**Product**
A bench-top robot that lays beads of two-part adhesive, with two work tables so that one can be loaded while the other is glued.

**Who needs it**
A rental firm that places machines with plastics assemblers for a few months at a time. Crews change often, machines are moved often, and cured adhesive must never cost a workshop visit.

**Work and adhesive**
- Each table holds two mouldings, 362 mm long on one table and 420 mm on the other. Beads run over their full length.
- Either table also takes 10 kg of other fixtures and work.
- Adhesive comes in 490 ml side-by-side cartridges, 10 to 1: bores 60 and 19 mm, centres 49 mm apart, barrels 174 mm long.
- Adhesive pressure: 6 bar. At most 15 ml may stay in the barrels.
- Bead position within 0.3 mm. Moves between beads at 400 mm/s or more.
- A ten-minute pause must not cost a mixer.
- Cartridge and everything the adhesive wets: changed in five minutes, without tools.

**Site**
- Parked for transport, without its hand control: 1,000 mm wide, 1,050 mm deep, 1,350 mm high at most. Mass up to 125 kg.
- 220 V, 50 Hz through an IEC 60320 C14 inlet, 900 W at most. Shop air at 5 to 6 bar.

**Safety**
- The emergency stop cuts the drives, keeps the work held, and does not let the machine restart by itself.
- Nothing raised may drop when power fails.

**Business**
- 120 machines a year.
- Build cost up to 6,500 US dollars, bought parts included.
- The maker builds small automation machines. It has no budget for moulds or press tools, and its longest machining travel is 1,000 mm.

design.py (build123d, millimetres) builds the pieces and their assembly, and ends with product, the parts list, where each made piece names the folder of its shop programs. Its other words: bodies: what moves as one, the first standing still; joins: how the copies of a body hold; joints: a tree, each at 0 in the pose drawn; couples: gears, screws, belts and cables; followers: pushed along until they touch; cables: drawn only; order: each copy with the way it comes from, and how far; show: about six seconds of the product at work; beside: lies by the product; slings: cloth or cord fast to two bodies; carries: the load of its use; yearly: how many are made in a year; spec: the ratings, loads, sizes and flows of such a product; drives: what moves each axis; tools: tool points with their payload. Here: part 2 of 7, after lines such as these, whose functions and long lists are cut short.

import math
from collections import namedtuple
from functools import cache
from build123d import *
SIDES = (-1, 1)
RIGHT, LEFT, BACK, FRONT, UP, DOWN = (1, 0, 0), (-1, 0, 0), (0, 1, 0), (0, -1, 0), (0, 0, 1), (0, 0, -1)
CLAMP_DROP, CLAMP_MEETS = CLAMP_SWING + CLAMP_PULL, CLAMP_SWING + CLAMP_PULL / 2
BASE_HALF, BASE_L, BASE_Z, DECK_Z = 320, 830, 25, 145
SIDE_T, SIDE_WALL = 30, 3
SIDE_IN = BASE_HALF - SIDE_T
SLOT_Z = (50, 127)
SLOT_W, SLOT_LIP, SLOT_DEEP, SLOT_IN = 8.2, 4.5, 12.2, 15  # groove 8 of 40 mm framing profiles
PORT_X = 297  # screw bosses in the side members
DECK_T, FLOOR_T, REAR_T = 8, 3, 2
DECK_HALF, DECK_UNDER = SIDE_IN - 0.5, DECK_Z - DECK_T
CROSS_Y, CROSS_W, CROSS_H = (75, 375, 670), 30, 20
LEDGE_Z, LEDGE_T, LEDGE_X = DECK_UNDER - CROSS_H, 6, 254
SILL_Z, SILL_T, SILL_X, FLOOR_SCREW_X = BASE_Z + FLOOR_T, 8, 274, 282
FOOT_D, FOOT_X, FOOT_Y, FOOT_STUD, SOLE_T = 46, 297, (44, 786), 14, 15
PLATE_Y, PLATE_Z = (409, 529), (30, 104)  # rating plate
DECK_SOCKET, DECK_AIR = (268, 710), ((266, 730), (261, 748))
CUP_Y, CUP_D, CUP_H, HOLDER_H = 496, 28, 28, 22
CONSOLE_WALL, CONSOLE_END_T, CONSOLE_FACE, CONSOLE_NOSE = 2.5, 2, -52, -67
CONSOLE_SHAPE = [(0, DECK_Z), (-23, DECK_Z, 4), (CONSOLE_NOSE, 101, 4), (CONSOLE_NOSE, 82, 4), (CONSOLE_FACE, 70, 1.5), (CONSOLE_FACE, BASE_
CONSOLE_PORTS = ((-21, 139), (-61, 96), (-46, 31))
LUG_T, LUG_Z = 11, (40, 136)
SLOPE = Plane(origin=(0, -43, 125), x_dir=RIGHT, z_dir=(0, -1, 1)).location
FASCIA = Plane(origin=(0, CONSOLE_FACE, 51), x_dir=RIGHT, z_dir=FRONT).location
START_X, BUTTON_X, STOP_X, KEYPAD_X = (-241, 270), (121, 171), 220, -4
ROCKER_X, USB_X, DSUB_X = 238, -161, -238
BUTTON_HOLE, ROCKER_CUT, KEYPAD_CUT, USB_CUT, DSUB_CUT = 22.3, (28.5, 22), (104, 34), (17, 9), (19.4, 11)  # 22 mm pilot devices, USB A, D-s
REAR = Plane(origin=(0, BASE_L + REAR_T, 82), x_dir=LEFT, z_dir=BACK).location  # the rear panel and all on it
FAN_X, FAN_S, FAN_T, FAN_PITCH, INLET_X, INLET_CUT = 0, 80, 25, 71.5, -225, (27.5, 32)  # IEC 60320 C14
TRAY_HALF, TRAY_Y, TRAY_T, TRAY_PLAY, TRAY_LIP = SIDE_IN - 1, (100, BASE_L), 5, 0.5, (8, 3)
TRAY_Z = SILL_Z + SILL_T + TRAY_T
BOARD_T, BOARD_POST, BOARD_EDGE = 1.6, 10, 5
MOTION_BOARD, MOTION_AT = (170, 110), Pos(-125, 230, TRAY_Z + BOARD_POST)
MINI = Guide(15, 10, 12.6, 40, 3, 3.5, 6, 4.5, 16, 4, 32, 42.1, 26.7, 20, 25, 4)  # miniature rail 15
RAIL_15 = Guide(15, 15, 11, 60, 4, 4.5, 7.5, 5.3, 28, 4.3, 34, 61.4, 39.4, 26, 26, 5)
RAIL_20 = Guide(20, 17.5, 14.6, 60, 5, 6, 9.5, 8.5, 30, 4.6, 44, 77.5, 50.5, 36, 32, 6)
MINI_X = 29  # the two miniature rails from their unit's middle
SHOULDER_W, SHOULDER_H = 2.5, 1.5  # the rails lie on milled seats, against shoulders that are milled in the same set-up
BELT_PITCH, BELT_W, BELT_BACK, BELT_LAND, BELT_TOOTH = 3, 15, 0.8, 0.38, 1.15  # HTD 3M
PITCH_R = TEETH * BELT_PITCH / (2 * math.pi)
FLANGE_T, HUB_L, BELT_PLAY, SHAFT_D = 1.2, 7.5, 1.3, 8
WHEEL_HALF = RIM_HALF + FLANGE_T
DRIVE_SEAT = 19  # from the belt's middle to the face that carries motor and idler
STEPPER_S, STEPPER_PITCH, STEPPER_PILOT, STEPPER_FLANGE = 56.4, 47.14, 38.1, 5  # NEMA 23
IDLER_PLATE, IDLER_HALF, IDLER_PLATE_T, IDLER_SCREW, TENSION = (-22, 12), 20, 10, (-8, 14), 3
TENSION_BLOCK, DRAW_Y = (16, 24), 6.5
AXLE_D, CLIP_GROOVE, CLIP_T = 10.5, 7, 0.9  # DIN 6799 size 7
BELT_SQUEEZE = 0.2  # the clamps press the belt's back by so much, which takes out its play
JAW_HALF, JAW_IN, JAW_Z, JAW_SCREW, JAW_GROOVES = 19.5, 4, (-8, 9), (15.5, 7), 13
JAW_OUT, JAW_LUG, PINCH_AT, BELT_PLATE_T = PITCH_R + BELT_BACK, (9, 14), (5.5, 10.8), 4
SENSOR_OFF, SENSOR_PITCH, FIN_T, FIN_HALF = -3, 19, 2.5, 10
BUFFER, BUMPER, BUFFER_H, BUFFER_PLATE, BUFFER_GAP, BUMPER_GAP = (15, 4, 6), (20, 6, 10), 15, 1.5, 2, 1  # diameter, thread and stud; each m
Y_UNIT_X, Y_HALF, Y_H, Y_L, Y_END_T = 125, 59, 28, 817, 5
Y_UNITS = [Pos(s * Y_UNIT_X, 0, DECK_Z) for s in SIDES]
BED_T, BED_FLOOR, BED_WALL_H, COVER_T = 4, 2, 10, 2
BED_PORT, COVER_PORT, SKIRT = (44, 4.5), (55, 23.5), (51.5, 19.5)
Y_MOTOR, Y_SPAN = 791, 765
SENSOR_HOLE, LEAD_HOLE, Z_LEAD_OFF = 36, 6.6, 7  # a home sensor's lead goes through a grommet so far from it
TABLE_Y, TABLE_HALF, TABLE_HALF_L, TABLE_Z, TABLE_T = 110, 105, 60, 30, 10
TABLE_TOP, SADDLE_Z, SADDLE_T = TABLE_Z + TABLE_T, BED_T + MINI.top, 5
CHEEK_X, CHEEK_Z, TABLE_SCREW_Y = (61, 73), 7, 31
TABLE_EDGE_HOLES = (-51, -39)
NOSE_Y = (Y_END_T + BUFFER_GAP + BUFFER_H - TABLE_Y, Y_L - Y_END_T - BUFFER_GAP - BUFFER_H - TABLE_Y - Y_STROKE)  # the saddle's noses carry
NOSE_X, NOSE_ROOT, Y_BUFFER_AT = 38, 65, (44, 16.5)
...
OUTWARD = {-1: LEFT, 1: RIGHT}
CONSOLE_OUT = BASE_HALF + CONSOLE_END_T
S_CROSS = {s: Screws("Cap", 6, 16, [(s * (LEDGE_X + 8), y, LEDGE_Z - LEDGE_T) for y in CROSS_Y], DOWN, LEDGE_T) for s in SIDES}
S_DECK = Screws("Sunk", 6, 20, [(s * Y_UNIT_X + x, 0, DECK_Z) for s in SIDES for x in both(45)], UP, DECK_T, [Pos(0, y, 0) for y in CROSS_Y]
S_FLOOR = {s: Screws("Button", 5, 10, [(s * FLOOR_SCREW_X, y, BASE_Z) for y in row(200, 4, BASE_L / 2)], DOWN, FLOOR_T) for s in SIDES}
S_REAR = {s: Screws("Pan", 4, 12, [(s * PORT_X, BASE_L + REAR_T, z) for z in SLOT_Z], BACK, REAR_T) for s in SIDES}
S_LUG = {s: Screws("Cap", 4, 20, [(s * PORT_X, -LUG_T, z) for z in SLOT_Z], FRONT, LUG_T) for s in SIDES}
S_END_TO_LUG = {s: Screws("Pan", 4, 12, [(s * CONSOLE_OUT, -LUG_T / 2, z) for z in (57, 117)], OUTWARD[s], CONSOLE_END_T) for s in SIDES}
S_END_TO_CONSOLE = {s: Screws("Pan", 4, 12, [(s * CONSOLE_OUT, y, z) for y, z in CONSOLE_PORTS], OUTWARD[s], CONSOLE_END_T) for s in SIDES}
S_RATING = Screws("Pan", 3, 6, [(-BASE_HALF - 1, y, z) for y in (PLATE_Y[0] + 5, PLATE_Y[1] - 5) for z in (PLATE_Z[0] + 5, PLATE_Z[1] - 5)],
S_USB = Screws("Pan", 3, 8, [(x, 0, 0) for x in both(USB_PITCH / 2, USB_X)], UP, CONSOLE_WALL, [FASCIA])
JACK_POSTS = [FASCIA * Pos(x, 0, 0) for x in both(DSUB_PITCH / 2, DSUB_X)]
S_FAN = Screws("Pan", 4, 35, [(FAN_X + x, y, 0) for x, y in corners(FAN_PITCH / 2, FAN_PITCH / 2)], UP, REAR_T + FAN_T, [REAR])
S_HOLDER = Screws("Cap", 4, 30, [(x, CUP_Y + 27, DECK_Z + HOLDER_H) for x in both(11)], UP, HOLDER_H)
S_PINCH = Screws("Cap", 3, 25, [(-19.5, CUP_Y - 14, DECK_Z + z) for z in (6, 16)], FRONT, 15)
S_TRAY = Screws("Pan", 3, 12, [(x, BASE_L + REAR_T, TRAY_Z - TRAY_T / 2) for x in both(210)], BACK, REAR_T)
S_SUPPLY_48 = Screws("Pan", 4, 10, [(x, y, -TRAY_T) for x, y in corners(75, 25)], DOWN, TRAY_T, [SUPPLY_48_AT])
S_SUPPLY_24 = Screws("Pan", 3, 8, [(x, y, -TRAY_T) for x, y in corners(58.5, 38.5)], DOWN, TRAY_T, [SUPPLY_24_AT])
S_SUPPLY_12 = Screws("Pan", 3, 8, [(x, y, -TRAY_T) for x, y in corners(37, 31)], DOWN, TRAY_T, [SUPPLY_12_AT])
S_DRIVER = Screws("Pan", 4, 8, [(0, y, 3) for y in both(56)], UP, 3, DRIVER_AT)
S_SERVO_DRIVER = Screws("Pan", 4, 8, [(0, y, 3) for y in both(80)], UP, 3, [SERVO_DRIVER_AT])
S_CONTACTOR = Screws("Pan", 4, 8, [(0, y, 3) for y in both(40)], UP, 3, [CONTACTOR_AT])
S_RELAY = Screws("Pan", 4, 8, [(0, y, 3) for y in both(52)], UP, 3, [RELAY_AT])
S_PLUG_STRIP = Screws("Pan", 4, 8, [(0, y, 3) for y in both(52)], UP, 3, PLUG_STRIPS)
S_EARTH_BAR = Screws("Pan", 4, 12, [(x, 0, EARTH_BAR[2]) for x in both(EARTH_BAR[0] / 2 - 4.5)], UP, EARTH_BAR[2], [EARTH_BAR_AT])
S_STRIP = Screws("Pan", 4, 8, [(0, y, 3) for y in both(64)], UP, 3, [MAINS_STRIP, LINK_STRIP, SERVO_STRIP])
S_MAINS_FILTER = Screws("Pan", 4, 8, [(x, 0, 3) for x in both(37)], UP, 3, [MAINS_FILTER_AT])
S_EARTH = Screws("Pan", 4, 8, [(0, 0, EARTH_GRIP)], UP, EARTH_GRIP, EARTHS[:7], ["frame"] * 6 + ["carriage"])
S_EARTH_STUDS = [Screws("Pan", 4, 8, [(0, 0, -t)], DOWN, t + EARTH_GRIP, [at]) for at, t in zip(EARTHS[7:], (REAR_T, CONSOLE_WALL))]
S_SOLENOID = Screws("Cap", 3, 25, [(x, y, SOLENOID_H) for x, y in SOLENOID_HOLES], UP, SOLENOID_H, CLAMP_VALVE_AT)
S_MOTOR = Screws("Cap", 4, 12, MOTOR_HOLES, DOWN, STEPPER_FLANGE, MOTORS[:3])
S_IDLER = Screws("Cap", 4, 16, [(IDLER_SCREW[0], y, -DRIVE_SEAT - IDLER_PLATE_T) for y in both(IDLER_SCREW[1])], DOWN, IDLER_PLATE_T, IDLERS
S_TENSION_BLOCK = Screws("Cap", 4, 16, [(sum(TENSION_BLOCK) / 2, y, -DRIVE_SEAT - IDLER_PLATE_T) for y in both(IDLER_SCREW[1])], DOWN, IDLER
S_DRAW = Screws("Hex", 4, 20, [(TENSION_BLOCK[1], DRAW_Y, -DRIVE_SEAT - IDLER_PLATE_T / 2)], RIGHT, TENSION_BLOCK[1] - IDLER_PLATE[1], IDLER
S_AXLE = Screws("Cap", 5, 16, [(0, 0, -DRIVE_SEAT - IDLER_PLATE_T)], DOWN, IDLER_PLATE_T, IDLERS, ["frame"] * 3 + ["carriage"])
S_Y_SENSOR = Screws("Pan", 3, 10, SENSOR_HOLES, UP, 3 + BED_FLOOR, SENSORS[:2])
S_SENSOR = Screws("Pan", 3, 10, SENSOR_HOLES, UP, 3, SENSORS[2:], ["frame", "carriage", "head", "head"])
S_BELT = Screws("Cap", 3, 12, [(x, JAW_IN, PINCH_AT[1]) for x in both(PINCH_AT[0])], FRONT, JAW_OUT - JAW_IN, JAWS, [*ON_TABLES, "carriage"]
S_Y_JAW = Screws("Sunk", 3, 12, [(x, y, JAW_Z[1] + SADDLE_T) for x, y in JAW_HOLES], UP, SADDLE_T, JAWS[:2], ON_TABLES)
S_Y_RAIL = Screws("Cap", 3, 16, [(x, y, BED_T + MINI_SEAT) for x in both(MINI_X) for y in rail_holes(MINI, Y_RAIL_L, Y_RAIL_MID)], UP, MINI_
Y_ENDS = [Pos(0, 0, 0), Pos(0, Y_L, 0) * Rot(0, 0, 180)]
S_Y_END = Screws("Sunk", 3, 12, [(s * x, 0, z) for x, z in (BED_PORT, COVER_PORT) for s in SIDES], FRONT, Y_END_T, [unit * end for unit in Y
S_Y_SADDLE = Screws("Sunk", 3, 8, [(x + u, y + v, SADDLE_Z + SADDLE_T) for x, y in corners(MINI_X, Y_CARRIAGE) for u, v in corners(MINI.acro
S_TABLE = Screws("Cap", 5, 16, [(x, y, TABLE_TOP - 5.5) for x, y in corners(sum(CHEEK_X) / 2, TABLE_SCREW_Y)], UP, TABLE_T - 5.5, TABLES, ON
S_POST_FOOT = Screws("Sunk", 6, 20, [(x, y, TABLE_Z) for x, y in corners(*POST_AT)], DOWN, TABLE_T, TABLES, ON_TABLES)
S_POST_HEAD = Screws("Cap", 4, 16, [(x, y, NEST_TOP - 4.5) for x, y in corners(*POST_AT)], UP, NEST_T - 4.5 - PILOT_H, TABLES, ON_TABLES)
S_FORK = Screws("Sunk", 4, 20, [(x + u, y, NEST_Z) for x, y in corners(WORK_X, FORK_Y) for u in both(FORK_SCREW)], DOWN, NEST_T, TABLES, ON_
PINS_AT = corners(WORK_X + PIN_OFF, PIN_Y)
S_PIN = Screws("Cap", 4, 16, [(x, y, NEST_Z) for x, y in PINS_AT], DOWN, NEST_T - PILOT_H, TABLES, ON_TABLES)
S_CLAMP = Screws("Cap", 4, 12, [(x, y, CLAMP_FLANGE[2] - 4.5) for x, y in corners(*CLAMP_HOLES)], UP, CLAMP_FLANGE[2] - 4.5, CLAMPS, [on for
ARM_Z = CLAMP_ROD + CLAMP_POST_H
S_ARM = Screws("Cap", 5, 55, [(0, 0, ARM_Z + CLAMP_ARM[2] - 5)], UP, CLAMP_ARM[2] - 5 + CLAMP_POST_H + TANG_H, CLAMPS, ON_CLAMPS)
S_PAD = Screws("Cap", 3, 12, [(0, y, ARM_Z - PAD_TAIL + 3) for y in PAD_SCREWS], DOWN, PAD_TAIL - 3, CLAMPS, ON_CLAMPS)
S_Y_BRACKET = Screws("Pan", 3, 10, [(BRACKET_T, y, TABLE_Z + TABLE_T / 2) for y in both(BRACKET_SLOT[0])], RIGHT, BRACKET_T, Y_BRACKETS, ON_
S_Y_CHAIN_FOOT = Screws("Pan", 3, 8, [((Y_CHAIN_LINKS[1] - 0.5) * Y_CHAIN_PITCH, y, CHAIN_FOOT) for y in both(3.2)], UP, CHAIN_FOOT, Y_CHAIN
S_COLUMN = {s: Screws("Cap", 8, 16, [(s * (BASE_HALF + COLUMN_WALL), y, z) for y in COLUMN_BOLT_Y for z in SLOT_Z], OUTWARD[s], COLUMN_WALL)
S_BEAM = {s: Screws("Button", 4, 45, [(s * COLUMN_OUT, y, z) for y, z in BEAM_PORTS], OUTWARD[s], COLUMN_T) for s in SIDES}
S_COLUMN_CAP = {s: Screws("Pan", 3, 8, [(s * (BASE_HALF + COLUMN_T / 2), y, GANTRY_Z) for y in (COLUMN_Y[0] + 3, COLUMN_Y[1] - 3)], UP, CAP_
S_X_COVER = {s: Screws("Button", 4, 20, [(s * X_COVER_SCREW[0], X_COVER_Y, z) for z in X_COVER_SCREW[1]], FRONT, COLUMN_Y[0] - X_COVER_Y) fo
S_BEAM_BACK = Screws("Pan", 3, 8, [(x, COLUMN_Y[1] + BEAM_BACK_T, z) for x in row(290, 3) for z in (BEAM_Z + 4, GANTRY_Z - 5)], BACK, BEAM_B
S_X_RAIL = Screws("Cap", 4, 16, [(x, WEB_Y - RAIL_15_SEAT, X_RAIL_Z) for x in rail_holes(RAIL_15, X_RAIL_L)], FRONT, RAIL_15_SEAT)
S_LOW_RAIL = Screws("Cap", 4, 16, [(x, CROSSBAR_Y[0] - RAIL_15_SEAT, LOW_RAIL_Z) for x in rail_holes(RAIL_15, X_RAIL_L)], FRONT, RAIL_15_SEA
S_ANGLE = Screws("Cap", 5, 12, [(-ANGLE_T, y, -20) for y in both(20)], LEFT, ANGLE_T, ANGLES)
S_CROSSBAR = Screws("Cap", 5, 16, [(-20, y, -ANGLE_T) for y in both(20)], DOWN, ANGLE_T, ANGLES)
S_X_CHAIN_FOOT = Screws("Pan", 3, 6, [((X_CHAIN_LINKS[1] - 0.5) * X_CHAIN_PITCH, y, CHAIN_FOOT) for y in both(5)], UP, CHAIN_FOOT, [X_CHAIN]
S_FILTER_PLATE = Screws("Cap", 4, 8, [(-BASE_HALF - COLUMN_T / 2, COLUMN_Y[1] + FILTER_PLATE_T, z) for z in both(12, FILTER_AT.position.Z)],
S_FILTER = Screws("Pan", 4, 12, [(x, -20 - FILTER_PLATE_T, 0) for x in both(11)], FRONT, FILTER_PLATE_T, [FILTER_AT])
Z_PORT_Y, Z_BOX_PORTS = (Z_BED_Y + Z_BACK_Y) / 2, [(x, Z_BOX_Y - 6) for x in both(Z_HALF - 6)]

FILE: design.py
S_Z_BOX_TOP = Screws("Sunk", 4, 16, [(x, y, Z_SPAN_Z[1]) for x, y in Z_BOX_PORTS], UP, Z_CAP_T, **ON_CARRIAGE)
S_Z_BOX_FLOOR = Screws("Pan", 3, 8, [(x, y, Z_BOX_Z - 1.5) for x, y in Z_BOX_PORTS], DOWN, 1.5, **ON_CARRIAGE)
S_Z_COVER = [Screws("Sunk", 3, 12, [(x, Z_COVER_Y[0], z) for x in both(15)], FRONT, Z_COVER_Y[1] - Z_COVER_Y[0], **ON_CARRIAGE) for z in (Z_SPAN_Z[0] + Z_CAP_T / 2, Z_SPAN_Z[1] - Z_CAP_T / 2)]
S_X_BRACKET = Screws("Pan", 4, 8, [(x, Z_BOX_Y + BRACKET_T, 808) for x in (14, 32)], BACK, BRACKET_T, **ON_CARRIAGE)
S_SLIDER = Screws("Cap", 3, 20, [(x + u, Z_BED_Y - MINI.top - 16.5, z + v) for x, z in Z_CARRIAGE_AT for u, v in corners(MINI.across / 2, MINI.along / 2)], FRONT, 16.5, **ON_SLIDE)
S_Z_CLAMP = Screws("Cap", 3, 16, [(x, SLIDER_Y[0] + 3.5, z) for x in both(10.5) for z in both(13, Z_CLAMP_Z)], FRONT, SLIDER_Y[1] - SLIDER_Y[0] - 3.5, **ON_SLIDE)
S_ADAPTER = Screws("Cap", 4, 16, [(x, ADAPTER_Y[0] + 4.5, z) for x in both(45) for z in (672, 705, 755)], FRONT, ADAPTER_Y[1] - ADAPTER_Y[0] - 4.5, **ON_SLIDE)
S_Z_PLATE = Screws("Cap", 5, 16, [(x, Z_PLATE_Y[0] + 5, z) for x in both(Z_PLATE_X) for z in Z_PLATE_ROWS if x < 0 or z > Z_PLATE_ROWS[1]], FRONT, Z_PLATE_Y[1] - Z_PLATE_Y[0] - 5, **ON_SLIDE)
# head
BACK_SEAT = BACK_T - 6.5
S_WING = Screws("Cap", 6, 20, [(x, BACK_T + 5.5, z) for x in (-45, 30) for z in (70, 145)], BACK, 5.5, **ON_HEAD)
S_CRADLE = Screws("Cap", 6, 20, [(x, BACK_SEAT, z) for x in (-62, 42) for z in (30, 115)], BACK, BACK_SEAT, **ON_HEAD)
S_CRADLE_TOP = Screws("Cap", 4, 20, [(x, -8, CRADLE_TOP - 4.5) for x in (-66, 38, 52)], UP, CRADLE_TOP - CRADLE_Z - 4.5, **ON_HEAD)
S_THRUST = Screws("Cap", 6, 25, [(x, y, 6.5 - THRUST_T) for x, y in ((-48, -36), (-48, -10), (16, -9), (42, -9))], DOWN, THRUST_T - 6.5, **ON_HEAD)
S_UPPER = Screws("Cap", 6, 20, [(x, BACK_SEAT, sum(UPPER_Z) / 2) for x in (-23, 37)], BACK, BACK_SEAT, **ON_HEAD)
DOWELS = [(22, sum(UPPER_Z) / 2), (-62, 72), (42, 92)]  # ISO 2338 5 x 16, half in the backplate
S_LOWER = Screws("Cap", 5, 40, [(x, LOWER_STEP, sum(LOWER_Z) / 2) for x in both(23)], FRONT, -LOWER_STEP, **ON_HEAD)
S_BEARING_CAP = Screws("Sunk", 3, 12, [(x, SCREW_Y + y, UPPER_Z[1] + BEARING_CAP_T) for x, y in corners(*[BEARING_CAP_PCD / 8**0.5] * 2)], UP, BEARING_CAP_T, **ON_HEAD)  # tightened crosswise to 0.6 N m
RAIL_20_SEAT = RAIL_20.high - RAIL_20.sink
S_PUSH_RAIL = Screws("Cap", 5, 20, [(PUSH_RAIL_X, -RAIL_20_SEAT, z) for z in rail_holes(RAIL_20, PUSH_RAIL_Z[1] - PUSH_RAIL_Z[0], sum(PUSH_RAIL_Z) / 2)], FRONT, RAIL_20_SEAT, **ON_HEAD)
S_MOTOR_PLATE = Screws("Cap", 6, 20, [(x, BACK_T / 2, GEARBOX_Z - 6.5) for x in (-66, -44, 42, 58)], UP, MOTOR_PLATE_T - 6.5, **ON_HEAD)
S_GEARBOX = Screws("Cap", 5, 20, [(x, SCREW_Y + y, GEARBOX_Z + 8) for x, y in corners(SERVO_HOLES, SERVO_HOLES)], UP, 8, **ON_HEAD)
S_SERVO = Screws("Cap", 4, 16, [(x, y, 8) for x, y in corners(SERVO_HOLES, SERVO_HOLES)], UP, 8, [SERVO], "head")
S_PUSHER = Screws("Cap", 5, 30, [(PUSH_RAIL_X + u, PUSHER_Y + 5.5, PUSH_CARRIAGE_Z + v) for u, v in corners(RAIL_20.across / 2, RAIL_20.along / 2)], FRONT, -PUSHER_Y - RAIL_20.top - 5.5, **ON_PUSHER)
NUT_HOLES = [(NUT_PCD / 2 * math.cos(a), NUT_PCD / 2 * math.sin(a)) for a in map(math.radians, (0, 45, 135, 180, 225, 315))]
S_NUT = Screws("Cap", 5, 20, [(x, SCREW_Y + y, PUSHER_Z[1] + NUT_FLANGE) for x, y in NUT_HOLES], UP, NUT_FLANGE, **ON_PUSHER)
S_FLAG = Screws("Pan", 3, 8, [(PUSHER_X[1] + 1, -38, z) for z in both(3.5, PUSH_SENSOR_Z[0])], RIGHT, 1, **ON_PUSHER)
S_HINGE = {s: Screws("Pan", 2, 6, [(s * HINGE_HOLES[0], y, 1) for y in both(HINGE_HOLES[1])], UP, 1, HINGES, body) for s, body in zip(SIDES, ("head", "lid"))}
S_LATCH = Screws("Pan", 3, 6, [(x, 0, 1) for x in (-10, -28)], UP, 1, [LATCH], "head")
S_CATCH = Screws("Pan", 3, 8, [(LATCH_HOOK + 10, y, CATCH_T) for y in both(5.5)], UP, CATCH_T, [LATCH], "lid")
S_SINK = Screws("Cap", 4, 20, [(x, BACK_T - 4.5, -39) for x in both(22, MIXER_X)], BACK, BACK_T - 4.5, **ON_HEAD)
S_JACKET = Screws("Cap", 3, 20, [(x, JACKET_Y + 3.5, z) for x in both(23, MIXER_X) for z in (-56, -86)], FRONT, SINK_Y - JACKET_Y - 3.5, **ON_HEAD)
COOLER_FAN_Z, COOLER_FAN_S, COOLER_FAN_T, COOLER_FAN_PITCH, GUARD_T = -76, 50, 10, 40, 1
S_COOLER_FAN = Screws("Cap", 3, 16, [(MIXER_X + x, COOLER_FAN_T + GUARD_T, COOLER_FAN_Z + z) for x, z in corners(*[COOLER_FAN_PITCH / 2] * 2)], BACK, COOLER_FAN_T + GUARD_T, **ON_HEAD)
S_LOOM_CLIP = Screws("Pan", 4, 8, [(LOOM_X - CLIP_SCREW, BACK_T + CLIP_TAB, z) for z in CLIP_Z], BACK, CLIP_TAB, **ON_HEAD)
S_PLUG_CLIP = Screws("Pan", 4, 8, [spot(PLUG_CLIP, -CLIP_SCREW, CLIP_TAB, 0)], BACK, CLIP_TAB, **ON_HEAD)
S_VALVE = Screws("Cap", 4, 20, [(-13, BACK_T - ROD_Y - 4.5, z) for z in (68, 79)], BACK, BACK_T - 4.5, [VALVE], "head")
# side box
S_BOX_PLATE = Screws("Cap", 4, 10, [(BOX_X[1], y, z) for y, z in ((690, 482), (738, 482), (784, 482), (690, 110), (784, 110))], LEFT, BOX_PLATE_T)
S_BOX_SHELL = Screws("Sunk", 4, 10, [(-COLUMN_OUT, y, z) for y in (705, 800) for z in (175, 410)], RIGHT, BOX_PLATE_T + BOX_T)
S_BOX_FRONT = {s: Screws("Pan", 3, 6, [(x, BOX_Y[0] + 11, z) for z in (197, 296)], OUTWARD[s], BOX_T) for s, x in zip(SIDES, BOX_X)}


# ================================================================ features
LOW, HIGH = (Align.CENTER, Align.CENTER, Align.MIN), (Align.CENTER, Align.CENTER, Align.MAX)
CUT = Mode.SUBTRACT


def block(xs, ys, zs, mode=Mode.ADD):
    """A box between limits."""
    with Locations(tuple(sum(limits) / 2 for limits in (xs, ys, zs))):
        Box(*(abs(b - a) for a, b in (xs, ys, zs)), mode=mode)


def rod(d, start, end, mode=Mode.ADD):
    """A cylinder from one point to another."""
    way = Vector(end) - Vector(start)
    with Locations(facing(start, way)):
        Cylinder(d / 2, way.length, align=LOW, mode=mode)


def disc(d, zs, at=(0, 0), mode=Mode.ADD):
    rod(d, (*at, zs[0]), (*at, zs[1]), mode)


def outline(points):
    """The face inside corners (u, v), or (u, v, radius) where they are rounded."""
    with BuildSketch() as face:
        Polygon(*[p[:2] for p in points], align=None)
        for radius in {p[2] for p in points if len(p) > 2}:
            fillet([v for v in face.vertices() if any(p[2:] == (radius,) and math.dist(p[:2], (v.X, v.Y)) < 1e-4 for p in points)], radius)
    return face.sketch


def oblong(us, vs, radius=0):
    return [(u, v, radius) if radius else (u, v) for u, v in ((us[0], vs[0]), (us[1], vs[0]), (us[1], vs[1]), (us[0], vs[1]))]


def mirrored(half):
    """An outline that is symmetric in u, from its right half."""
    return [*half, *((-p[0], *p[1:]) for p in reversed(half))]


def cut_corners(us, vs, c):
    return [(us[0] + c, vs[0]), (us[1] - c, vs[0]), (us[1], vs[0] + c), (us[1], vs[1] - c), (us[1] - c, vs[1]), (us[0] + c, vs[1]), (us[0], vs[1] - c), (us[0], vs[0] + c)]


def prism(axis, shape, span, mode=Mode.ADD):
    """Extrudes corners or a sketch between two limits on an axis. They are (y, z) for "x", (x, z) for "y" and (x, y) for "z"."""
    low, high = sorted(span)
    plane = {"x": Plane.YZ.offset(low), "y": Plane.XZ.offset(-high), "z": Plane.XY.offset(low)}[axis]
    extrude(plane * (outline(shape) if isinstance(shape, list) else shape), amount=high - low, dir=plane.z_dir, mode=mode)


def lathe(points, mode=Mode.ADD):
    """Revolves corners (radius, z) about z."""
    revolve(Plane.XZ * outline(points), Axis.Z, mode=mode)


def slots(places, length, width, depth):
    """Round-ended slots along each place's x axis, down its z axis."""
    with BuildSketch(*[Plane(p) for p in places]) as face:
        SlotOverall(length, width)
    extrude(face.sketch, amount=-depth, mode=CUT)


def upright(screws):
    """The places of upright slots for screws that go in from the front."""
    return [Plane(origin=p.position, x_dir=UP, z_dir=FRONT).location for p in screws.seats]


def bent(points, t, radius):
    """The section of a bent strip, from the corners of its middle line."""
    with BuildSketch() as section:
        with BuildLine():
            FilletPolyline(*points, radius=radius + t / 2)
        trace(line_width=t)
    return section.sketch


def holes(places, d, depth):
    with Locations(*places):
        Cylinder(d / 2, depth, align=HIGH, mode=CUT)


def clear(screws, within=None, only=(), sunk=0):
    """Clearance holes, with their countersinks, or with counterbores that are sunk so deep."""
    places, d = screws.places(within, only), screws.d
    holes(places, CLEARANCE[d], screws.grip)
    with Locations(*places):
        if screws.head == "Sunk":
            Cone(CLEARANCE[d] / 2, 1.12 * d, 1.12 * d - CLEARANCE[d] / 2, align=HIGH, mode=CUT)
        elif sunk:
            Cylinder(COUNTERBORE[d] / 2, sunk, align=LOW, mode=CUT)


def tapped(places, d, engaged):
    """Blind threads for screws that go in so far, with the tap's run-out and the drill's."""
    depth = math.ceil(2 * (engaged + 1.5 * PITCH[d])) / 2
    holes(places, d, depth)
    holes(places, round(d - PITCH[d] + 0.01, 1), depth + math.ceil(4 * PITCH[d]) / 2)


def tap(screws, within=None, only=(), through=0):
    """The threads that these screws go into: blind, or through a wall of that thickness."""
    places = [p * Pos(0, 0, -screws.grip) for p in screws.places(within, only)]
    if through:
        holes(places, screws.d, through)
    else:
        tapped(places, screws.d, screws.length - screws.grip)


def seat(place, d, depth):
    """A fitting bore with its lead-in."""
    holes([place], d, depth)
    with Locations(place):
        Cone(d / 2, d / 2 + 0.5, 0.5, align=HIGH, mode=CUT)


def stud(d, root, length):
    """Corners (radius, z) of a threaded end from its shoulder at root, with relief and lead-in; length is signed."""
    way, core = math.copysign(1, length), d / 2 - 0.7 * PITCH[d]
    return [(core, root), (core, root + way * 2), (d / 2, root + way * 2), (d / 2, root + length - way * 0.8), (d / 2 - 0.8, root + length), (0, root + length)]


def grooves(count):
    """The tooth gaps of a belt clamp along u, their floor at v = 0."""
    with BuildSketch() as gaps:
        with Locations(*[(u, 1.5) for u in row(BELT_PITCH, count)]):
            Rectangle(2, 3)
    return gaps.sketch


# ================================================================ base
def side_member(s):
    """Extruded side of the base, with two T-grooves outside, a ledge for the cross members, and a sill and lip for floor and tray."""
    out, wall = BASE_HALF, SIDE_WALL
    with BuildPart() as side:
        prism("y", [(s * x, *rest) for x, *rest in [(SIDE_IN, BASE_Z), (out, BASE_Z, 1.5), (out, DECK_Z, 1.5), (SIDE_IN, DECK_Z)]], (0, BASE_L))
        prism("y", oblong((s * (SIDE_IN + wall), s * (out - wall)), (BASE_Z + wall, DECK_Z - 7), 1), (0, BASE_L), CUT)
        block((s * SIDE_IN, s * (out - wall)), (0, BASE_L), (BASE_Z, BASE_Z + SOLE_T))
        block((s * (SIDE_IN - TRAY_LIP[0]), s * SIDE_IN), (0, BASE_L), (TRAY_Z + TRAY_PLAY, TRAY_Z + TRAY_PLAY + TRAY_LIP[1]))
        block((s * SILL_X, s * SIDE_IN), (0, BASE_L), (SILL_Z, SILL_Z + SILL_T))
        block((s * LEDGE_X, s * SIDE_IN), (0, BASE_L), (LEDGE_Z - LEDGE_T, LEDGE_Z))
        block((s * 302, s * 308), (0, BASE_L), (DECK_Z - 4, DECK_Z), CUT)
        for z in SLOT_Z:
            block((s * SIDE_IN, s * (PORT_X + 4.5)), (0, BASE_L), both(4.5, z))
            block((s * (out - SLOT_DEEP - wall), s * out), (0, BASE_L), (z - SLOT_IN / 2 - wall, z + SLOT_IN / 2 + 3.5))
            block((s * (out - SLOT_DEEP), s * (out - SLOT_LIP)), (0, BASE_L), both(SLOT_IN / 2, z), CUT)
            block((s * (out - SLOT_LIP), s * out), (0, BASE_L), both(SLOT_W / 2, z), CUT)
        clear(S_CROSS[s])
        tap(S_FLOOR[s], through=SILL_T)
        holes([facing((s * FOOT_X, y, BASE_Z), DOWN) for y in FOOT_Y], 8, SOLE_T)
        holes([facing((s * out, *at), OUTWARD[s]) for at in BASE_DOWELS], 5, 11)
        holes([facing((s * x, y, LEDGE_Z - LEDGE_T), DOWN) for x, y in (DECK_SOCKET, *DECK_AIR)], LEDGE_HOLE, LEDGE_T)
        tap(S_REAR[s])
        tap(S_LUG[s])
        if s < 0:
            holes([facing((-out, *BASE_WAY), LEFT)], BASE_HOLE, SIDE_T)
            tap(S_RATING)
            tap(S_EARTH, HERE, ON_SIDE, wall)
        else:
            tap(S_EARTH_BAR, HERE, through=wall)
    return side.part


def make_left_side():
    return side_member(-1)


def make_right_side():
    return side_member(1)


@cache
def make_cross_member():
    """Flat bar under the deck"""
    with BuildPart() as bar:
        block(both(DECK_HALF), both(CROSS_W / 2), (LEDGE_Z, DECK_UNDER))
        tap(S_DECK, through=CROSS_H)
        holes([Pos(x, 0, DECK_UNDER) for x in both(LEDGE_X + 8)], 6, CROSS_H)
        tap(S_EARTH, Pos(0, CROSS_Y[2], 0), ON_CROSS)
    return bar.part


def make_deck():
    with BuildPart() as deck:
        block(both(DECK_HALF), (0, BASE_L), (DECK_UNDER, DECK_Z))
        clear(S_DECK, HERE)
        for screws in (S_Y_RAIL, S_Y_SENSOR, S_Y_CHAIN_FOOT, S_HOLDER):
            tap(screws, HERE, through=DECK_T)
        for screws in (S_MOTOR, S_IDLER, S_TENSION_BLOCK):
            tap(screws, HERE, (0, 1), DECK_T)
        tap(S_EARTH, HERE, ON_DECK, DECK_T)
        holes([unit * Pos(0, Y_MOTOR, 0) for unit in Y_UNITS], STEPPER_PILOT + 0.1, DECK_T)
        slots([unit * Pos(0, Y_MOTOR - Y_SPAN, 0) * Rot(0, 0, 90) for unit in Y_UNITS], 12 + 2 * TENSION, 12, DECK_T)
        holes([unit * Pos(SENSOR_OFF, TABLE_Y + SENSOR_HOLE, 0) for unit in Y_UNITS], LEAD_HOLE, DECK_T)
        holes([Pos(s * x, y, DECK_Z) for s in SIDES for x, y in (DECK_SOCKET, *DECK_AIR)], 12, DECK_T)  # M12 x 1
    return deck.part


def make_floor():
    """Steel floor with air slots at the front"""
    with BuildPart() as floor:
        block(both(DECK_HALF), (0, BASE_L), (BASE_Z, SILL_Z))
        for s in SIDES:
            clear(S_FLOOR[s])
        slots([Pos(x, 60, SILL_Z) * Rot(0, 0, 90) for x in row(14, 15)], 60, 5, FLOOR_T)
    return floor.part


def make_tray():
    """Bare plate that carries and cools the electrics"""
    with BuildPart() as tray:
        prism("z", oblong(both(TRAY_HALF), TRAY_Y, 5), (TRAY_Z - TRAY_T, TRAY_Z))
        for screws in (S_SUPPLY_48, S_SUPPLY_24, S_SUPPLY_12):
            clear(screws, HERE)
        for screws in (S_DRIVER, S_SERVO_DRIVER, S_CONTACTOR, S_RELAY, S_STRIP, S_PLUG_STRIP, S_MAINS_FILTER, S_SOLENOID):
            tap(screws, HERE, through=TRAY_T)
        tap(S_EARTH, HERE, ON_TRAY, TRAY_T)
        tap(S_TRAY)
        holes([MOTION_AT * Pos(x, y, -BOARD_POST) for x, y in board_holes(MOTION_BOARD)], 3, TRAY_T)
    return tray.part


def make_rear_panel():
    """Rear panel with the fan's grille and the mains inlet"""
    with BuildPart() as panel:
        prism("y", oblong(both(BASE_HALF), (BASE_Z, DECK_Z), 2), (BASE_L, BASE_L + REAR_T))
        for s in SIDES:
            clear(S_REAR[s])
        clear(S_TRAY)
        clear(S_FAN, HERE)
        clear(S_EARTH_STUDS[0], HERE)
        slots([REAR * Pos(FAN_X, y, 0) for y in row(8, 7)], 60, 5, REAR_T)
        with Locations(REAR * Pos(INLET_X, 0, 0)):
            Box(*INLET_CUT, REAR_T, align=HIGH, mode=CUT)
    return panel.part

def make_console():
    """Extruded front with three screw bosses; the cut-outs are milled."""
    w = CONSOLE_WALL
    room = [(0, DECK_Z - w), (-22, DECK_Z - w), (CONSOLE_NOSE + w, 100), (CONSOLE_NOSE + w, 83.2), (CONSOLE_FACE + w, 71.2), (CONSOLE_FACE + w, BASE_Z + w), (0, BASE_Z + w)]
    with BuildPart() as console:
        prism("x", CONSOLE_SHAPE, both(BASE_HALF))
        prism("x", room, both(BASE_HALF), CUT)
        for y, z in CONSOLE_PORTS:
            rod(9, (-BASE_HALF, y, z), (BASE_HALF, y, z))
        for s in SIDES:
            tap(S_END_TO_CONSOLE[s])
        holes([SLOPE * Pos(x, 0, 0) for x in (*START_X, *BUTTON_X, STOP_X)], BUTTON_HOLE, w + 1)
        for place, size in ((SLOPE * Pos(KEYPAD_X, 0, 0), KEYPAD_CUT), (FASCIA * Pos(ROCKER_X, 0, 0), ROCKER_CUT), (FASCIA * Pos(USB_X, 0, 0), USB_CUT), (FASCIA * Pos(DSUB_X, 0, 0), DSUB_CUT)):
            extrude(place * outline(oblong(both(size[0] / 2), both(size[1] / 2), 2.1)), amount=-w - 1, mode=CUT)
        clear(S_USB, HERE)
        holes(JACK_POSTS, CLEARANCE[3], w)
        clear(S_EARTH_STUDS[1], HERE)
    return console.part


@cache
def make_console_end():
    with BuildPart() as end:
        prism("x", CONSOLE_SHAPE, (BASE_HALF, CONSOLE_OUT))
        clear(S_END_TO_LUG[1])
        clear(S_END_TO_CONSOLE[1])
    return end.part


def console_lug(s):
    """Block between a side member and the console's end plate"""
    with BuildPart() as lug:
        block((s * SIDE_IN, s * BASE_HALF), (-LUG_T, 0), LUG_Z)
        clear(S_LUG[s])
        tap(S_END_TO_LUG[s])
    return lug.part


def make_left_lug():
    return console_lug(-1)


def make_right_lug():
    return console_lug(1)


def make_rating_plate():
    with BuildPart() as plate:
        prism("x", oblong(PLATE_Y, PLATE_Z, 3), (-BASE_HALF - 1, -BASE_HALF))
        clear(S_RATING)
    return plate.part


def make_cup_holder():
    """Slit block between the tables that grips the purge cup."""
    y = CUP_Y
    with BuildPart() as holder:
        prism("z", [(-24, y - 14), (-14, y - 14, 3), (-8, y - 22), (10, y - 22), (20, y - 12), (20, y + 34), (-24, y + 34)], (DECK_Z, DECK_Z + HOLDER_H))
        disc(CUP_D + 0.1, (DECK_Z, DECK_Z + HOLDER_H), (0, y), CUT)
        block((-24, 0), both(1, y), (DECK_Z, DECK_Z + HOLDER_H), CUT)
        clear(S_HOLDER)
        clear(S_PINCH)
        tap(S_PINCH)
    return holder.part


# ================================================================ belt drives, all
JAW_SHAPE = mirrored([(JAW_HALF, JAW_Z[0]), (JAW_HALF, JAW_Z[1]), (JAW_LUG[0], JAW_Z[1]), JAW_LUG])


@cache
def make_idler_plate():
    """Carries the idler's axle; a draw screw pulls it along its slots to tension the belt."""
    top = -DRIVE_SEAT
    with BuildPart() as plate:
        prism("z", cut_corners(IDLER_PLATE, both(IDLER_HALF), 2), (top - IDLER_PLATE_T, top))
        clear(S_AXLE)
        slots([Pos(IDLER_SCREW[0], y, top) for y in both(IDLER_SCREW[1])], CLEARANCE[4] + 2 * TENSION, CLEARANCE[4], IDLER_PLATE_T)
        tapped([p * Pos(0, 0, -S_DRAW.grip) for p in S_DRAW.seats], S_DRAW.d, S_DRAW.length - S_DRAW.grip + TENSION)
    return plate.part


@cache
def make_tension_block():
    """The draw screw's head bears on it."""
    with BuildPart() as bar:
        block(TENSION_BLOCK, both(IDLER_HALF), (-DRIVE_SEAT - IDLER_PLATE_T, -DRIVE_SEAT))
        clear(S_TENSION_BLOCK)
        clear(S_DRAW)
    return bar.part


@cache
def make_idler_axle():
    r, top = SHAFT_D / 2 - 0.005, WHEEL_HALF + 3.5
    groove = [(r, WHEEL_HALF), (CLIP_GROOVE / 2, WHEEL_HALF), (CLIP_GROOVE / 2, WHEEL_HALF + 1), (r, WHEEL_HALF + 1)]
    with BuildPart() as axle:
        lathe([(0, -DRIVE_SEAT), (AXLE_D / 2, -DRIVE_SEAT), (AXLE_D / 2, -WHEEL_HALF), (r, -WHEEL_HALF), *groove, (r, top - 0.5), (r - 0.5, top), (0, top)])
        tap(S_AXLE)
    return axle.part


@cache
def make_belt_jaw():
    """Both ends of the open belt lie in its teeth, six each; then the belt plate is drawn on to its land."""
    face, way = PITCH_R - BELT_LAND, (JAW_Z[0], -JAW_Z[0])
    with BuildPart() as jaw:
        prism("y", JAW_SHAPE, (JAW_IN, JAW_OUT))
        block(both(JAW_HALF), (face + BELT_SQUEEZE, JAW_OUT), way, CUT)
        prism("z", Pos(0, face - 1.3) * grooves(JAW_GROOVES), way, CUT)
        clear(S_BELT)
        tap(S_Y_JAW)
    return jaw.part


@cache
def make_belt_plate():
    """Presses the belt's back into the jaw."""
    with BuildPart() as plate:
        prism("y", JAW_SHAPE, (JAW_OUT, JAW_OUT + BELT_PLATE_T))
        tap(S_BELT, through=BELT_PLATE_T)
    return plate.part


# ================================================================ Y units and tables
@cache
def make_y_bed():
    (x, z), rail = BED_PORT, MINI_X - MINI.wide / 2
    half = [(Y_HALF, 0), (Y_HALF, BED_WALL_H), (Y_HALF - 3, BED_WALL_H), (Y_HALF - 3, BED_T), (x + 4, BED_T), (x + 4, z + 3), (x - 4, z + 3), (x - 4, BED_T),
            (rail, BED_T), (rail, BED_T + SHOULDER_H), (rail - SHOULDER_W, BED_T + SHOULDER_H), (rail - SHOULDER_W, BED_FLOOR)]
    with BuildPart() as bed:
        prism("y", mirrored(half), (Y_END_T, Y_L - Y_END_T))
        clear(S_Y_RAIL)
        clear(S_Y_SENSOR, Y_UNITS[0], (0,))
        holes([Pos(0, Y_MOTOR, BED_FLOOR)], 30, BED_FLOOR)
        slots([Pos(0, Y_MOTOR - Y_SPAN, BED_FLOOR) * Rot(0, 0, 90)], 28 + 2 * TENSION, 28, BED_FLOOR)
        holes([Pos(SENSOR_OFF, TABLE_Y + SENSOR_HOLE, BED_FLOOR)], LEAD_HOLE, BED_FLOOR)
        tapped([end * facing((s * x, Y_END_T, z), FRONT) for end in Y_ENDS for s in SIDES], S_Y_END.d, S_Y_END.length - Y_END_T)
    return bed.part


@cache
def make_y_cover():
    x, z = COVER_PORT
    with BuildPart() as cover:
        prism("y", mirrored([(Y_HALF, Y_H, 1), (Y_HALF, SKIRT[1]), SKIRT, (SKIRT[0], Y_H - COVER_T)]), (Y_END_T, Y_L - Y_END_T))
        tapped([end * facing((s * x, Y_END_T, z), FRONT) for end in Y_ENDS for s in SIDES], S_Y_END.d, S_Y_END.length - Y_END_T)
    return cover.part


@cache
def make_y_end_plate():
    with BuildPart() as plate:
        block(both(Y_HALF), (0, Y_END_T), (0, Y_H))
        clear(S_Y_END)
    return plate.part


@cache
def make_y_saddle():
    """Reaches under the cover's skirts. Four noses carry the buffers, the window takes the belt's clamp, and the fin trips the home sensor."""
    top, belt, edge, wall, low = SADDLE_Z + SADDLE_T, DRIVE_SEAT - DECK_T, SKIRT[0] - 1, MINI_X + MINI.block / 2 + 0.5, BED_WALL_H + 1
    half = [(edge, top), (edge, SKIRT[1] - 1), (CHEEK_X[0], SKIRT[1] - 1), (CHEEK_X[0], TABLE_Z), (CHEEK_X[1], TABLE_Z), (CHEEK_X[1], CHEEK_Z),
            (CHEEK_X[0], CHEEK_Z), (CHEEK_X[0], low), (wall, low), (wall, SADDLE_Z)]
    with BuildPart() as saddle:
        prism("y", mirrored(half), both(TABLE_HALF_L))
        for s in SIDES:
            for way, tip in zip(SIDES, NOSE_Y):
                end, root = way * TABLE_HALF_L, way * NOSE_ROOT
                for shape, zs in (([(NOSE_X - 6, 0), (edge, 0), (edge, tip), (NOSE_X, tip), (NOSE_X, end, 4), (NOSE_X - 6, end)], (SADDLE_Z, top)),
                                  ([(wall, 0), (edge, 0), (edge, tip), (NOSE_X, tip), (NOSE_X, root), (wall, root, 3)], (low, SADDLE_Z)),
                                  ([(wall, 0), (edge + 6, 0), (edge + 6, end), (edge, end, 4), (edge, tip), (wall, tip)], (low, SKIRT[1] - 1))):
                    prism("z", [(s * x, *rest) for x, *rest in shape], zs)
        prism("z", oblong((0, JAW_OUT + BELT_PLATE_T + 2.5), both(JAW_LUG[0] + 2), 3), (SADDLE_Z, top), CUT)
        block(both(FIN_T / 2, SENSOR_OFF), both(FIN_HALF), (belt, SADDLE_Z))
        clear(S_Y_SADDLE)
        clear(S_Y_JAW, TABLES[0], (0,))
        tap(S_TABLE)
        tapped(BUFFERS_ON_TABLE, *BUFFER[1:])
    return saddle.part


@cache
def make_table():
    with BuildPart() as table:
        prism("z", cut_corners(both(TABLE_HALF), both(TABLE_HALF_L), 5), (TABLE_Z, TABLE_TOP))
        clear(S_TABLE, sunk=5.5)
        clear(S_POST_FOOT)
        tap(S_CLAMP, TABLES[0], (0, 1), TABLE_T)
        for k in (0, 1):  # either table takes the chain's bracket on either side
            tap(S_Y_BRACKET, TABLES[k], (k,))
        tapped([facing((s * TABLE_HALF, y, TABLE_Z + TABLE_T / 2), OUTWARD[s]) for s in SIDES for y in TABLE_EDGE_HOLES], 4, 6)  # for a bracket at the front
    return table.part


@cache
def make_post():
    r, pilot, top = POST_D / 2, PILOT_D / 2 - 0.025, POST_H + PILOT_H
    with BuildPart() as post:
        lathe([(0, 0), (r - 0.5, 0), (r, 0.5), (r, POST_H - 0.5), (r - 0.5, POST_H), (pilot, POST_H), (pilot, top - 0.5), (pilot - 0.5, top), (0, top)])
        tapped([facing((0, 0, 0), DOWN)], S_POST_FOOT.d, S_POST_FOOT.length - S_POST_FOOT.grip)
        tapped([Pos(0, 0, top)], S_POST_HEAD.d, S_POST_HEAD.length - S_POST_HEAD.grip)
    return post.part


@cache
def make_nest_plate():
    with BuildPart() as nest:
        prism("z", oblong(both(NEST_HALF), both(NEST_HALF_L), 8), (NEST_Z, NEST_TOP))
        clear(S_POST_HEAD, sunk=4.5)
        clear(S_FORK)
        clear(S_PIN)
        holes([*(facing((x, y, NEST_Z), DOWN) for x, y in corners(*POST_AT)), *(Pos(x, y, NEST_TOP) for x, y in PINS_AT)], PILOT_D, PILOT_H)
    return nest.part


@cache
def make_fork():
    """Locates one leg of a workpiece; the prongs have a lead-in."""
    gap = WORK_T / 2 + 0.2
    with BuildPart() as fork:
        prism("y", mirrored([(FORK_W / 2, 0), (FORK_W / 2, FORK_H), (gap + 4, FORK_H), (gap, FORK_H - 6), (gap, FORK_SEAT, 2.5)]), both(FORK_T / 2))
        tapped([facing((x, 0, 0), DOWN) for x in both(FORK_SCREW)], S_FORK.d, S_FORK.length - S_FORK.grip)
    return fork.part


@cache
def make_rest_pin():
    """Its tapered spigot enters a hole in the socket's floor, which sets the workpiece lengthwise; one that is laid the wrong way round rides on it."""
    r, spigot, tip = PIN_D / 2, SPIGOT_D / 2 - 0.025, PIN_H + SPIGOT_H
    with BuildPart() as pin:
        lathe([(0, -PILOT_H), (r - 0.5, -PILOT_H), (r, 0.5 - PILOT_H), (r, PIN_H - 0.5), (r - 0.5, PIN_H), (spigot, PIN_H), (spigot, PIN_H + 3), (0.5, tip), (0, tip)])
        tapped([facing((0, 0, -PILOT_H), DOWN)], S_PIN.d, S_PIN.length - S_PIN.grip)
    return pin.part


@cache
def make_clamp_post():
    """The arm's screw goes through it into the cylinder's rod."""
    low, high = CLAMP_ROD - TANG_H, ARM_Z + TANG_H
    with BuildPart() as post:
        lathe(oblong((CLEARANCE[5] / 2, CLAMP_POST_D / 2), (low, high)))
        for s in SIDES:
            for zs in ((low, CLAMP_ROD + TANG_RELIEF), (ARM_Z - TANG_RELIEF, high)):
                block((s * (TANG_W - TANG_PLAY) / 2, s * CLAMP_POST_D), both(CLAMP_POST_D), zs, CUT)
    return post.part


@cache
def make_clamp_arm():
    w, reach, h = CLAMP_ARM
    with BuildPart() as arm:
        prism("z", oblong(both(w / 2), (-8, reach), 2), (ARM_Z, ARM_Z + h))
        prism("z", oblong(both(TANG_W / 2), both(CLAMP_POST_D / 2 + 0.5), 2.1), (ARM_Z, ARM_Z + TANG_H), CUT)
        clear(S_ARM, sunk=5)
        tap(S_PAD, through=h)
    return arm.part


@cache
def make_clamp_pad():
    """Its nose meets the workpiece half-way down the cylinder's straight stroke."""
    tail, nose = ARM_Z - PAD_TAIL, NEST_TOP + WORK_KNEE - TABLE_TOP + CLAMP_MEETS
    with BuildPart() as pad:
        prism("x", [(13, ARM_Z), (13, tail), (39, tail), (39, nose), (50, nose), (50, ARM_Z + 3), (39, ARM_Z + 3), (39, ARM_Z)], both(6))
        clear(S_PAD, sunk=3)
    return pad.part


@cache
def make_y_chain_bracket():
    """Slotted angle from the table's edge to the chain's moving end."""
    t, half, reach = BRACKET_T, (Y_BRACKET_Y[1] - Y_BRACKET_Y[0]) / 2, Y_CHAIN_X - Y_UNIT_X - TABLE_HALF
    with BuildPart() as bracket:
        prism("y", bent([(t / 2, TABLE_Z - 1), (t / 2, Y_CHAIN_TOP + t / 2), (reach + 17, Y_CHAIN_TOP + t / 2)], t, t), both(half))
        slots([Plane(origin=p.position, x_dir=UP, z_dir=RIGHT).location * Pos(BRACKET_SLOT[1] / 2 - 3.5, 0, 0) for p in S_Y_BRACKET.seats], BRACKET_SLOT[1], CLEARANCE[3], t)
        slots([Pos(reach - 16, y, Y_CHAIN_TOP + t) for y in both(Y_CHAIN_SCREW)], 54, CLEARANCE[3], t)
        holes([facing((t, 0, BRACKET_WAY), RIGHT)], BRACKET_HOLE, t)
    return bracket.part


# ================================================================ gantry
def column(s):
    """Hollow extrusion with trim grooves; the looms run inside the left one."""
    inner, outer, w = s * BASE_HALF, s * COLUMN_OUT, COLUMN_WALL
    zs = (BASE_Z, GANTRY_Z - CAP_T)
    with BuildPart() as post:
        prism("z", oblong((inner, outer), COLUMN_Y, 2), zs)
        for ys in ((COLUMN_Y[0] + w, COLUMN_WEB[0]), (COLUMN_WEB[1], COLUMN_Y[1] - w)):
            prism("z", oblong((inner + s * w, outer - s * w), ys, 0.5), zs, CUT)
        block(both(1, outer), both(1, COLUMN_GROOVE), zs, CUT)
        for y in (COLUMN_Y[0] + 31, COLUMN_Y[1] - 27):
            block(both(1, inner), both(1, y), zs, CUT)
        for screws in (S_COLUMN[s], S_BEAM[s]):
            clear(screws)
        holes([facing((outer, y, z), OUTWARD[s]) for y in COLUMN_BOLT_Y for z in SLOT_Z], 14, w)
        holes([facing((outer, *GROMMET_AT), OUTWARD[s])], GROMMET_HOLE, w)
        for dowels, d in ((BASE_DOWELS, 5), (BEAM_DOWELS, 4)):
            holes([facing((inner, *at), OUTWARD[-s]) for at in dowels], d, w)
        holes([BUMPERS[SIDES.index(s)]], BUMPER[1], w)
        tap(S_COLUMN_CAP[s])
        tap(S_X_COVER[s], through=w)
        tap(S_ANGLE, HERE, (SIDES.index(s),), w)
        if s < 0:
            holes([facing((inner, *BASE_WAY), RIGHT)], BASE_HOLE, w)
            holes([facing((inner, *BEAM_WAY), RIGHT)], BEAM_HOLE, w)
            holes([facing(((inner + outer) / 2, COLUMN_Y[1], AIR_WAY_Z), BACK)], AIR_HOLE, w)
            tap(S_BOX_PLATE, through=w)
            tap(S_FILTER_PLATE, through=w)
    return post.part


def make_left_column():
    return column(-1)


def make_right_column():
    return column(1)


def column_cap(s):
    with BuildPart() as cap:
        prism("z", oblong((s * BASE_HALF, s * COLUMN_OUT), COLUMN_Y, 2), (GANTRY_Z - CAP_T, GANTRY_Z))
        clear(S_COLUMN_CAP[s])
        if s < 0:
            slots([Pos(s * (BASE_HALF + COLUMN_T / 2), CAP_WAY_Y, GANTRY_Z) * Rot(0, 0, 90)], CAP_SLOT[1], CAP_SLOT[0], CAP_T)
    return cap.part


def make_left_column_cap():
    return column_cap(-1)


def make_right_column_cap():
    return column_cap(1)


def make_beam():
    """H-section: rail and belt lie ahead of the web, motor and tensioner behind it."""
    xs, (front, rear) = both(BASE_HALF), COLUMN_Y
    with BuildPart() as beam:
        block(xs, COLUMN_Y, (BEAM_Z, BEAM_Z + BEAM_FLANGE))
        block(xs, COLUMN_Y, (GANTRY_Z - BEAM_FLANGE, GANTRY_Z))
        block(xs, (WEB_Y, WEB_Y + DECK_T), (BEAM_Z, GANTRY_Z))
        for y, z in BEAM_PORTS:
            block(xs, (y - 4, rear if y > 780 else y + 4), (z - 4, GANTRY_Z) if z > X_BELT_Z else (BEAM_Z, z + 4))
        block(xs, both(1, front + 22), (GANTRY_Z - 1, GANTRY_Z), CUT)
        seat_z = X_RAIL_Z - RAIL_15.wide / 2
        block(xs, (WEB_Y - 2 * SHOULDER_H, WEB_Y), (seat_z - SHOULDER_W, seat_z))
        for s in SIDES:
            tap(S_BEAM[s])
            holes([facing((s * BASE_HALF, *at), OUTWARD[s]) for at in BEAM_DOWELS], 4, 7)
        tap(S_BEAM_BACK)
        tap(S_X_RAIL, through=DECK_T)
        for screws in (S_MOTOR, S_IDLER, S_TENSION_BLOCK):
            tap(screws, HERE, (2,), DECK_T)
        tap(S_EARTH, HERE, ON_BEAM, DECK_T)
        holes([facing((*tuple(p.position)[:2], BEAM_Z), DOWN) for p in S_BELT.places(HERE, (2,))], CLEARANCE[4], 2 * BEAM_FLANGE)  # for the key of the belt's clamp
        tap(S_SENSOR, HERE, (0,), DECK_T)
        tap(S_X_CHAIN_FOOT, HERE, through=BEAM_FLANGE)
        web = DECK_T - DRIVE_SEAT
        holes([X_DRIVE * Pos(0, 0, web)], STEPPER_PILOT + 0.1, DECK_T)
        slots([X_DRIVE * Pos(X_SPAN, 0, web)], 12 + 2 * TENSION, 12, DECK_T)
        holes([LEAD_WAYS[2]], LEAD_HOLE, DECK_T)
    return beam.part


def make_beam_cover():
    y, (low, high) = X_COVER_Y, X_COVER_Z
    section = [(y + 4.5, low), (y + 2, low), (y, low + 4), (y, high - 4), (y + 2, high), (y + 4.5, high), (y + 4.5, high - 2), (y + 3, high - 2), (y + 2, high - 4), (y + 2, low + 4), (y + 3, low + 2), (y + 4.5, low + 2)]
    with BuildPart() as cover:
        prism("x", section, both(X_COVER_HALF))
        for s in SIDES:
            clear(S_X_COVER[s])
    return cover.part


@cache
def make_cover_spacer():
    x, zs = X_COVER_SCREW
    with BuildPart() as spacer:
        block((X_COVER_HALF - 30, X_COVER_HALF), (X_COVER_Y + 2, COLUMN_Y[0]), both(36, sum(zs) / 2))
        clear(S_X_COVER[1])
    return spacer.part


def make_beam_back():
    """Rear cover of the beam"""
    with BuildPart() as back:
        prism("y", oblong(both(BASE_HALF - 1), (BEAM_Z, GANTRY_Z), 2), (COLUMN_Y[1], COLUMN_Y[1] + BEAM_BACK_T))
        clear(S_BEAM_BACK)
        slots([Plane(origin=(X_MOTOR + 10, COLUMN_Y[1] + BEAM_BACK_T, z), x_dir=RIGHT, z_dir=BACK).location for z in row(10, 5, X_BELT_Z)], 50, 4, BEAM_BACK_T)
    return back.part


def make_crossbar():
    """Its front edge is milled. It and its rail follow the beam's rail: their screws are tightened as the Z unit is run along."""
    with BuildPart() as bar:
        block(both(BASE_HALF), CROSSBAR_Y, CROSSBAR_Z)
        tap(S_LOW_RAIL)
        tap(S_CROSSBAR, HERE, through=CROSSBAR_Z[1] - CROSSBAR_Z[0])
    return bar.part


@cache
def make_crossbar_angle():
    leg, t = ANGLE_LEG, ANGLE_T
    with BuildPart() as angle:
        prism("y", [(0, 0), (-leg, 0), (-leg, -t), (-t, -t), (-t, -leg), (0, -leg)], both((ANGLE_Y[1] - ANGLE_Y[0]) / 2))
        clear(S_ANGLE)
        clear(S_CROSSBAR)
    return angle.part


def make_filter_plate():
    """Holds the air filter behind the left column"""
    x, _, z = FILTER_AT.position
    with BuildPart() as plate:
        prism("y", oblong((4 - COLUMN_OUT, x + 20), both(20, z), 3), (COLUMN_Y[1], COLUMN_Y[1] + FILTER_PLATE_T))
        clear(S_FILTER_PLATE)
        clear(S_FILTER, HERE)
    return plate.part
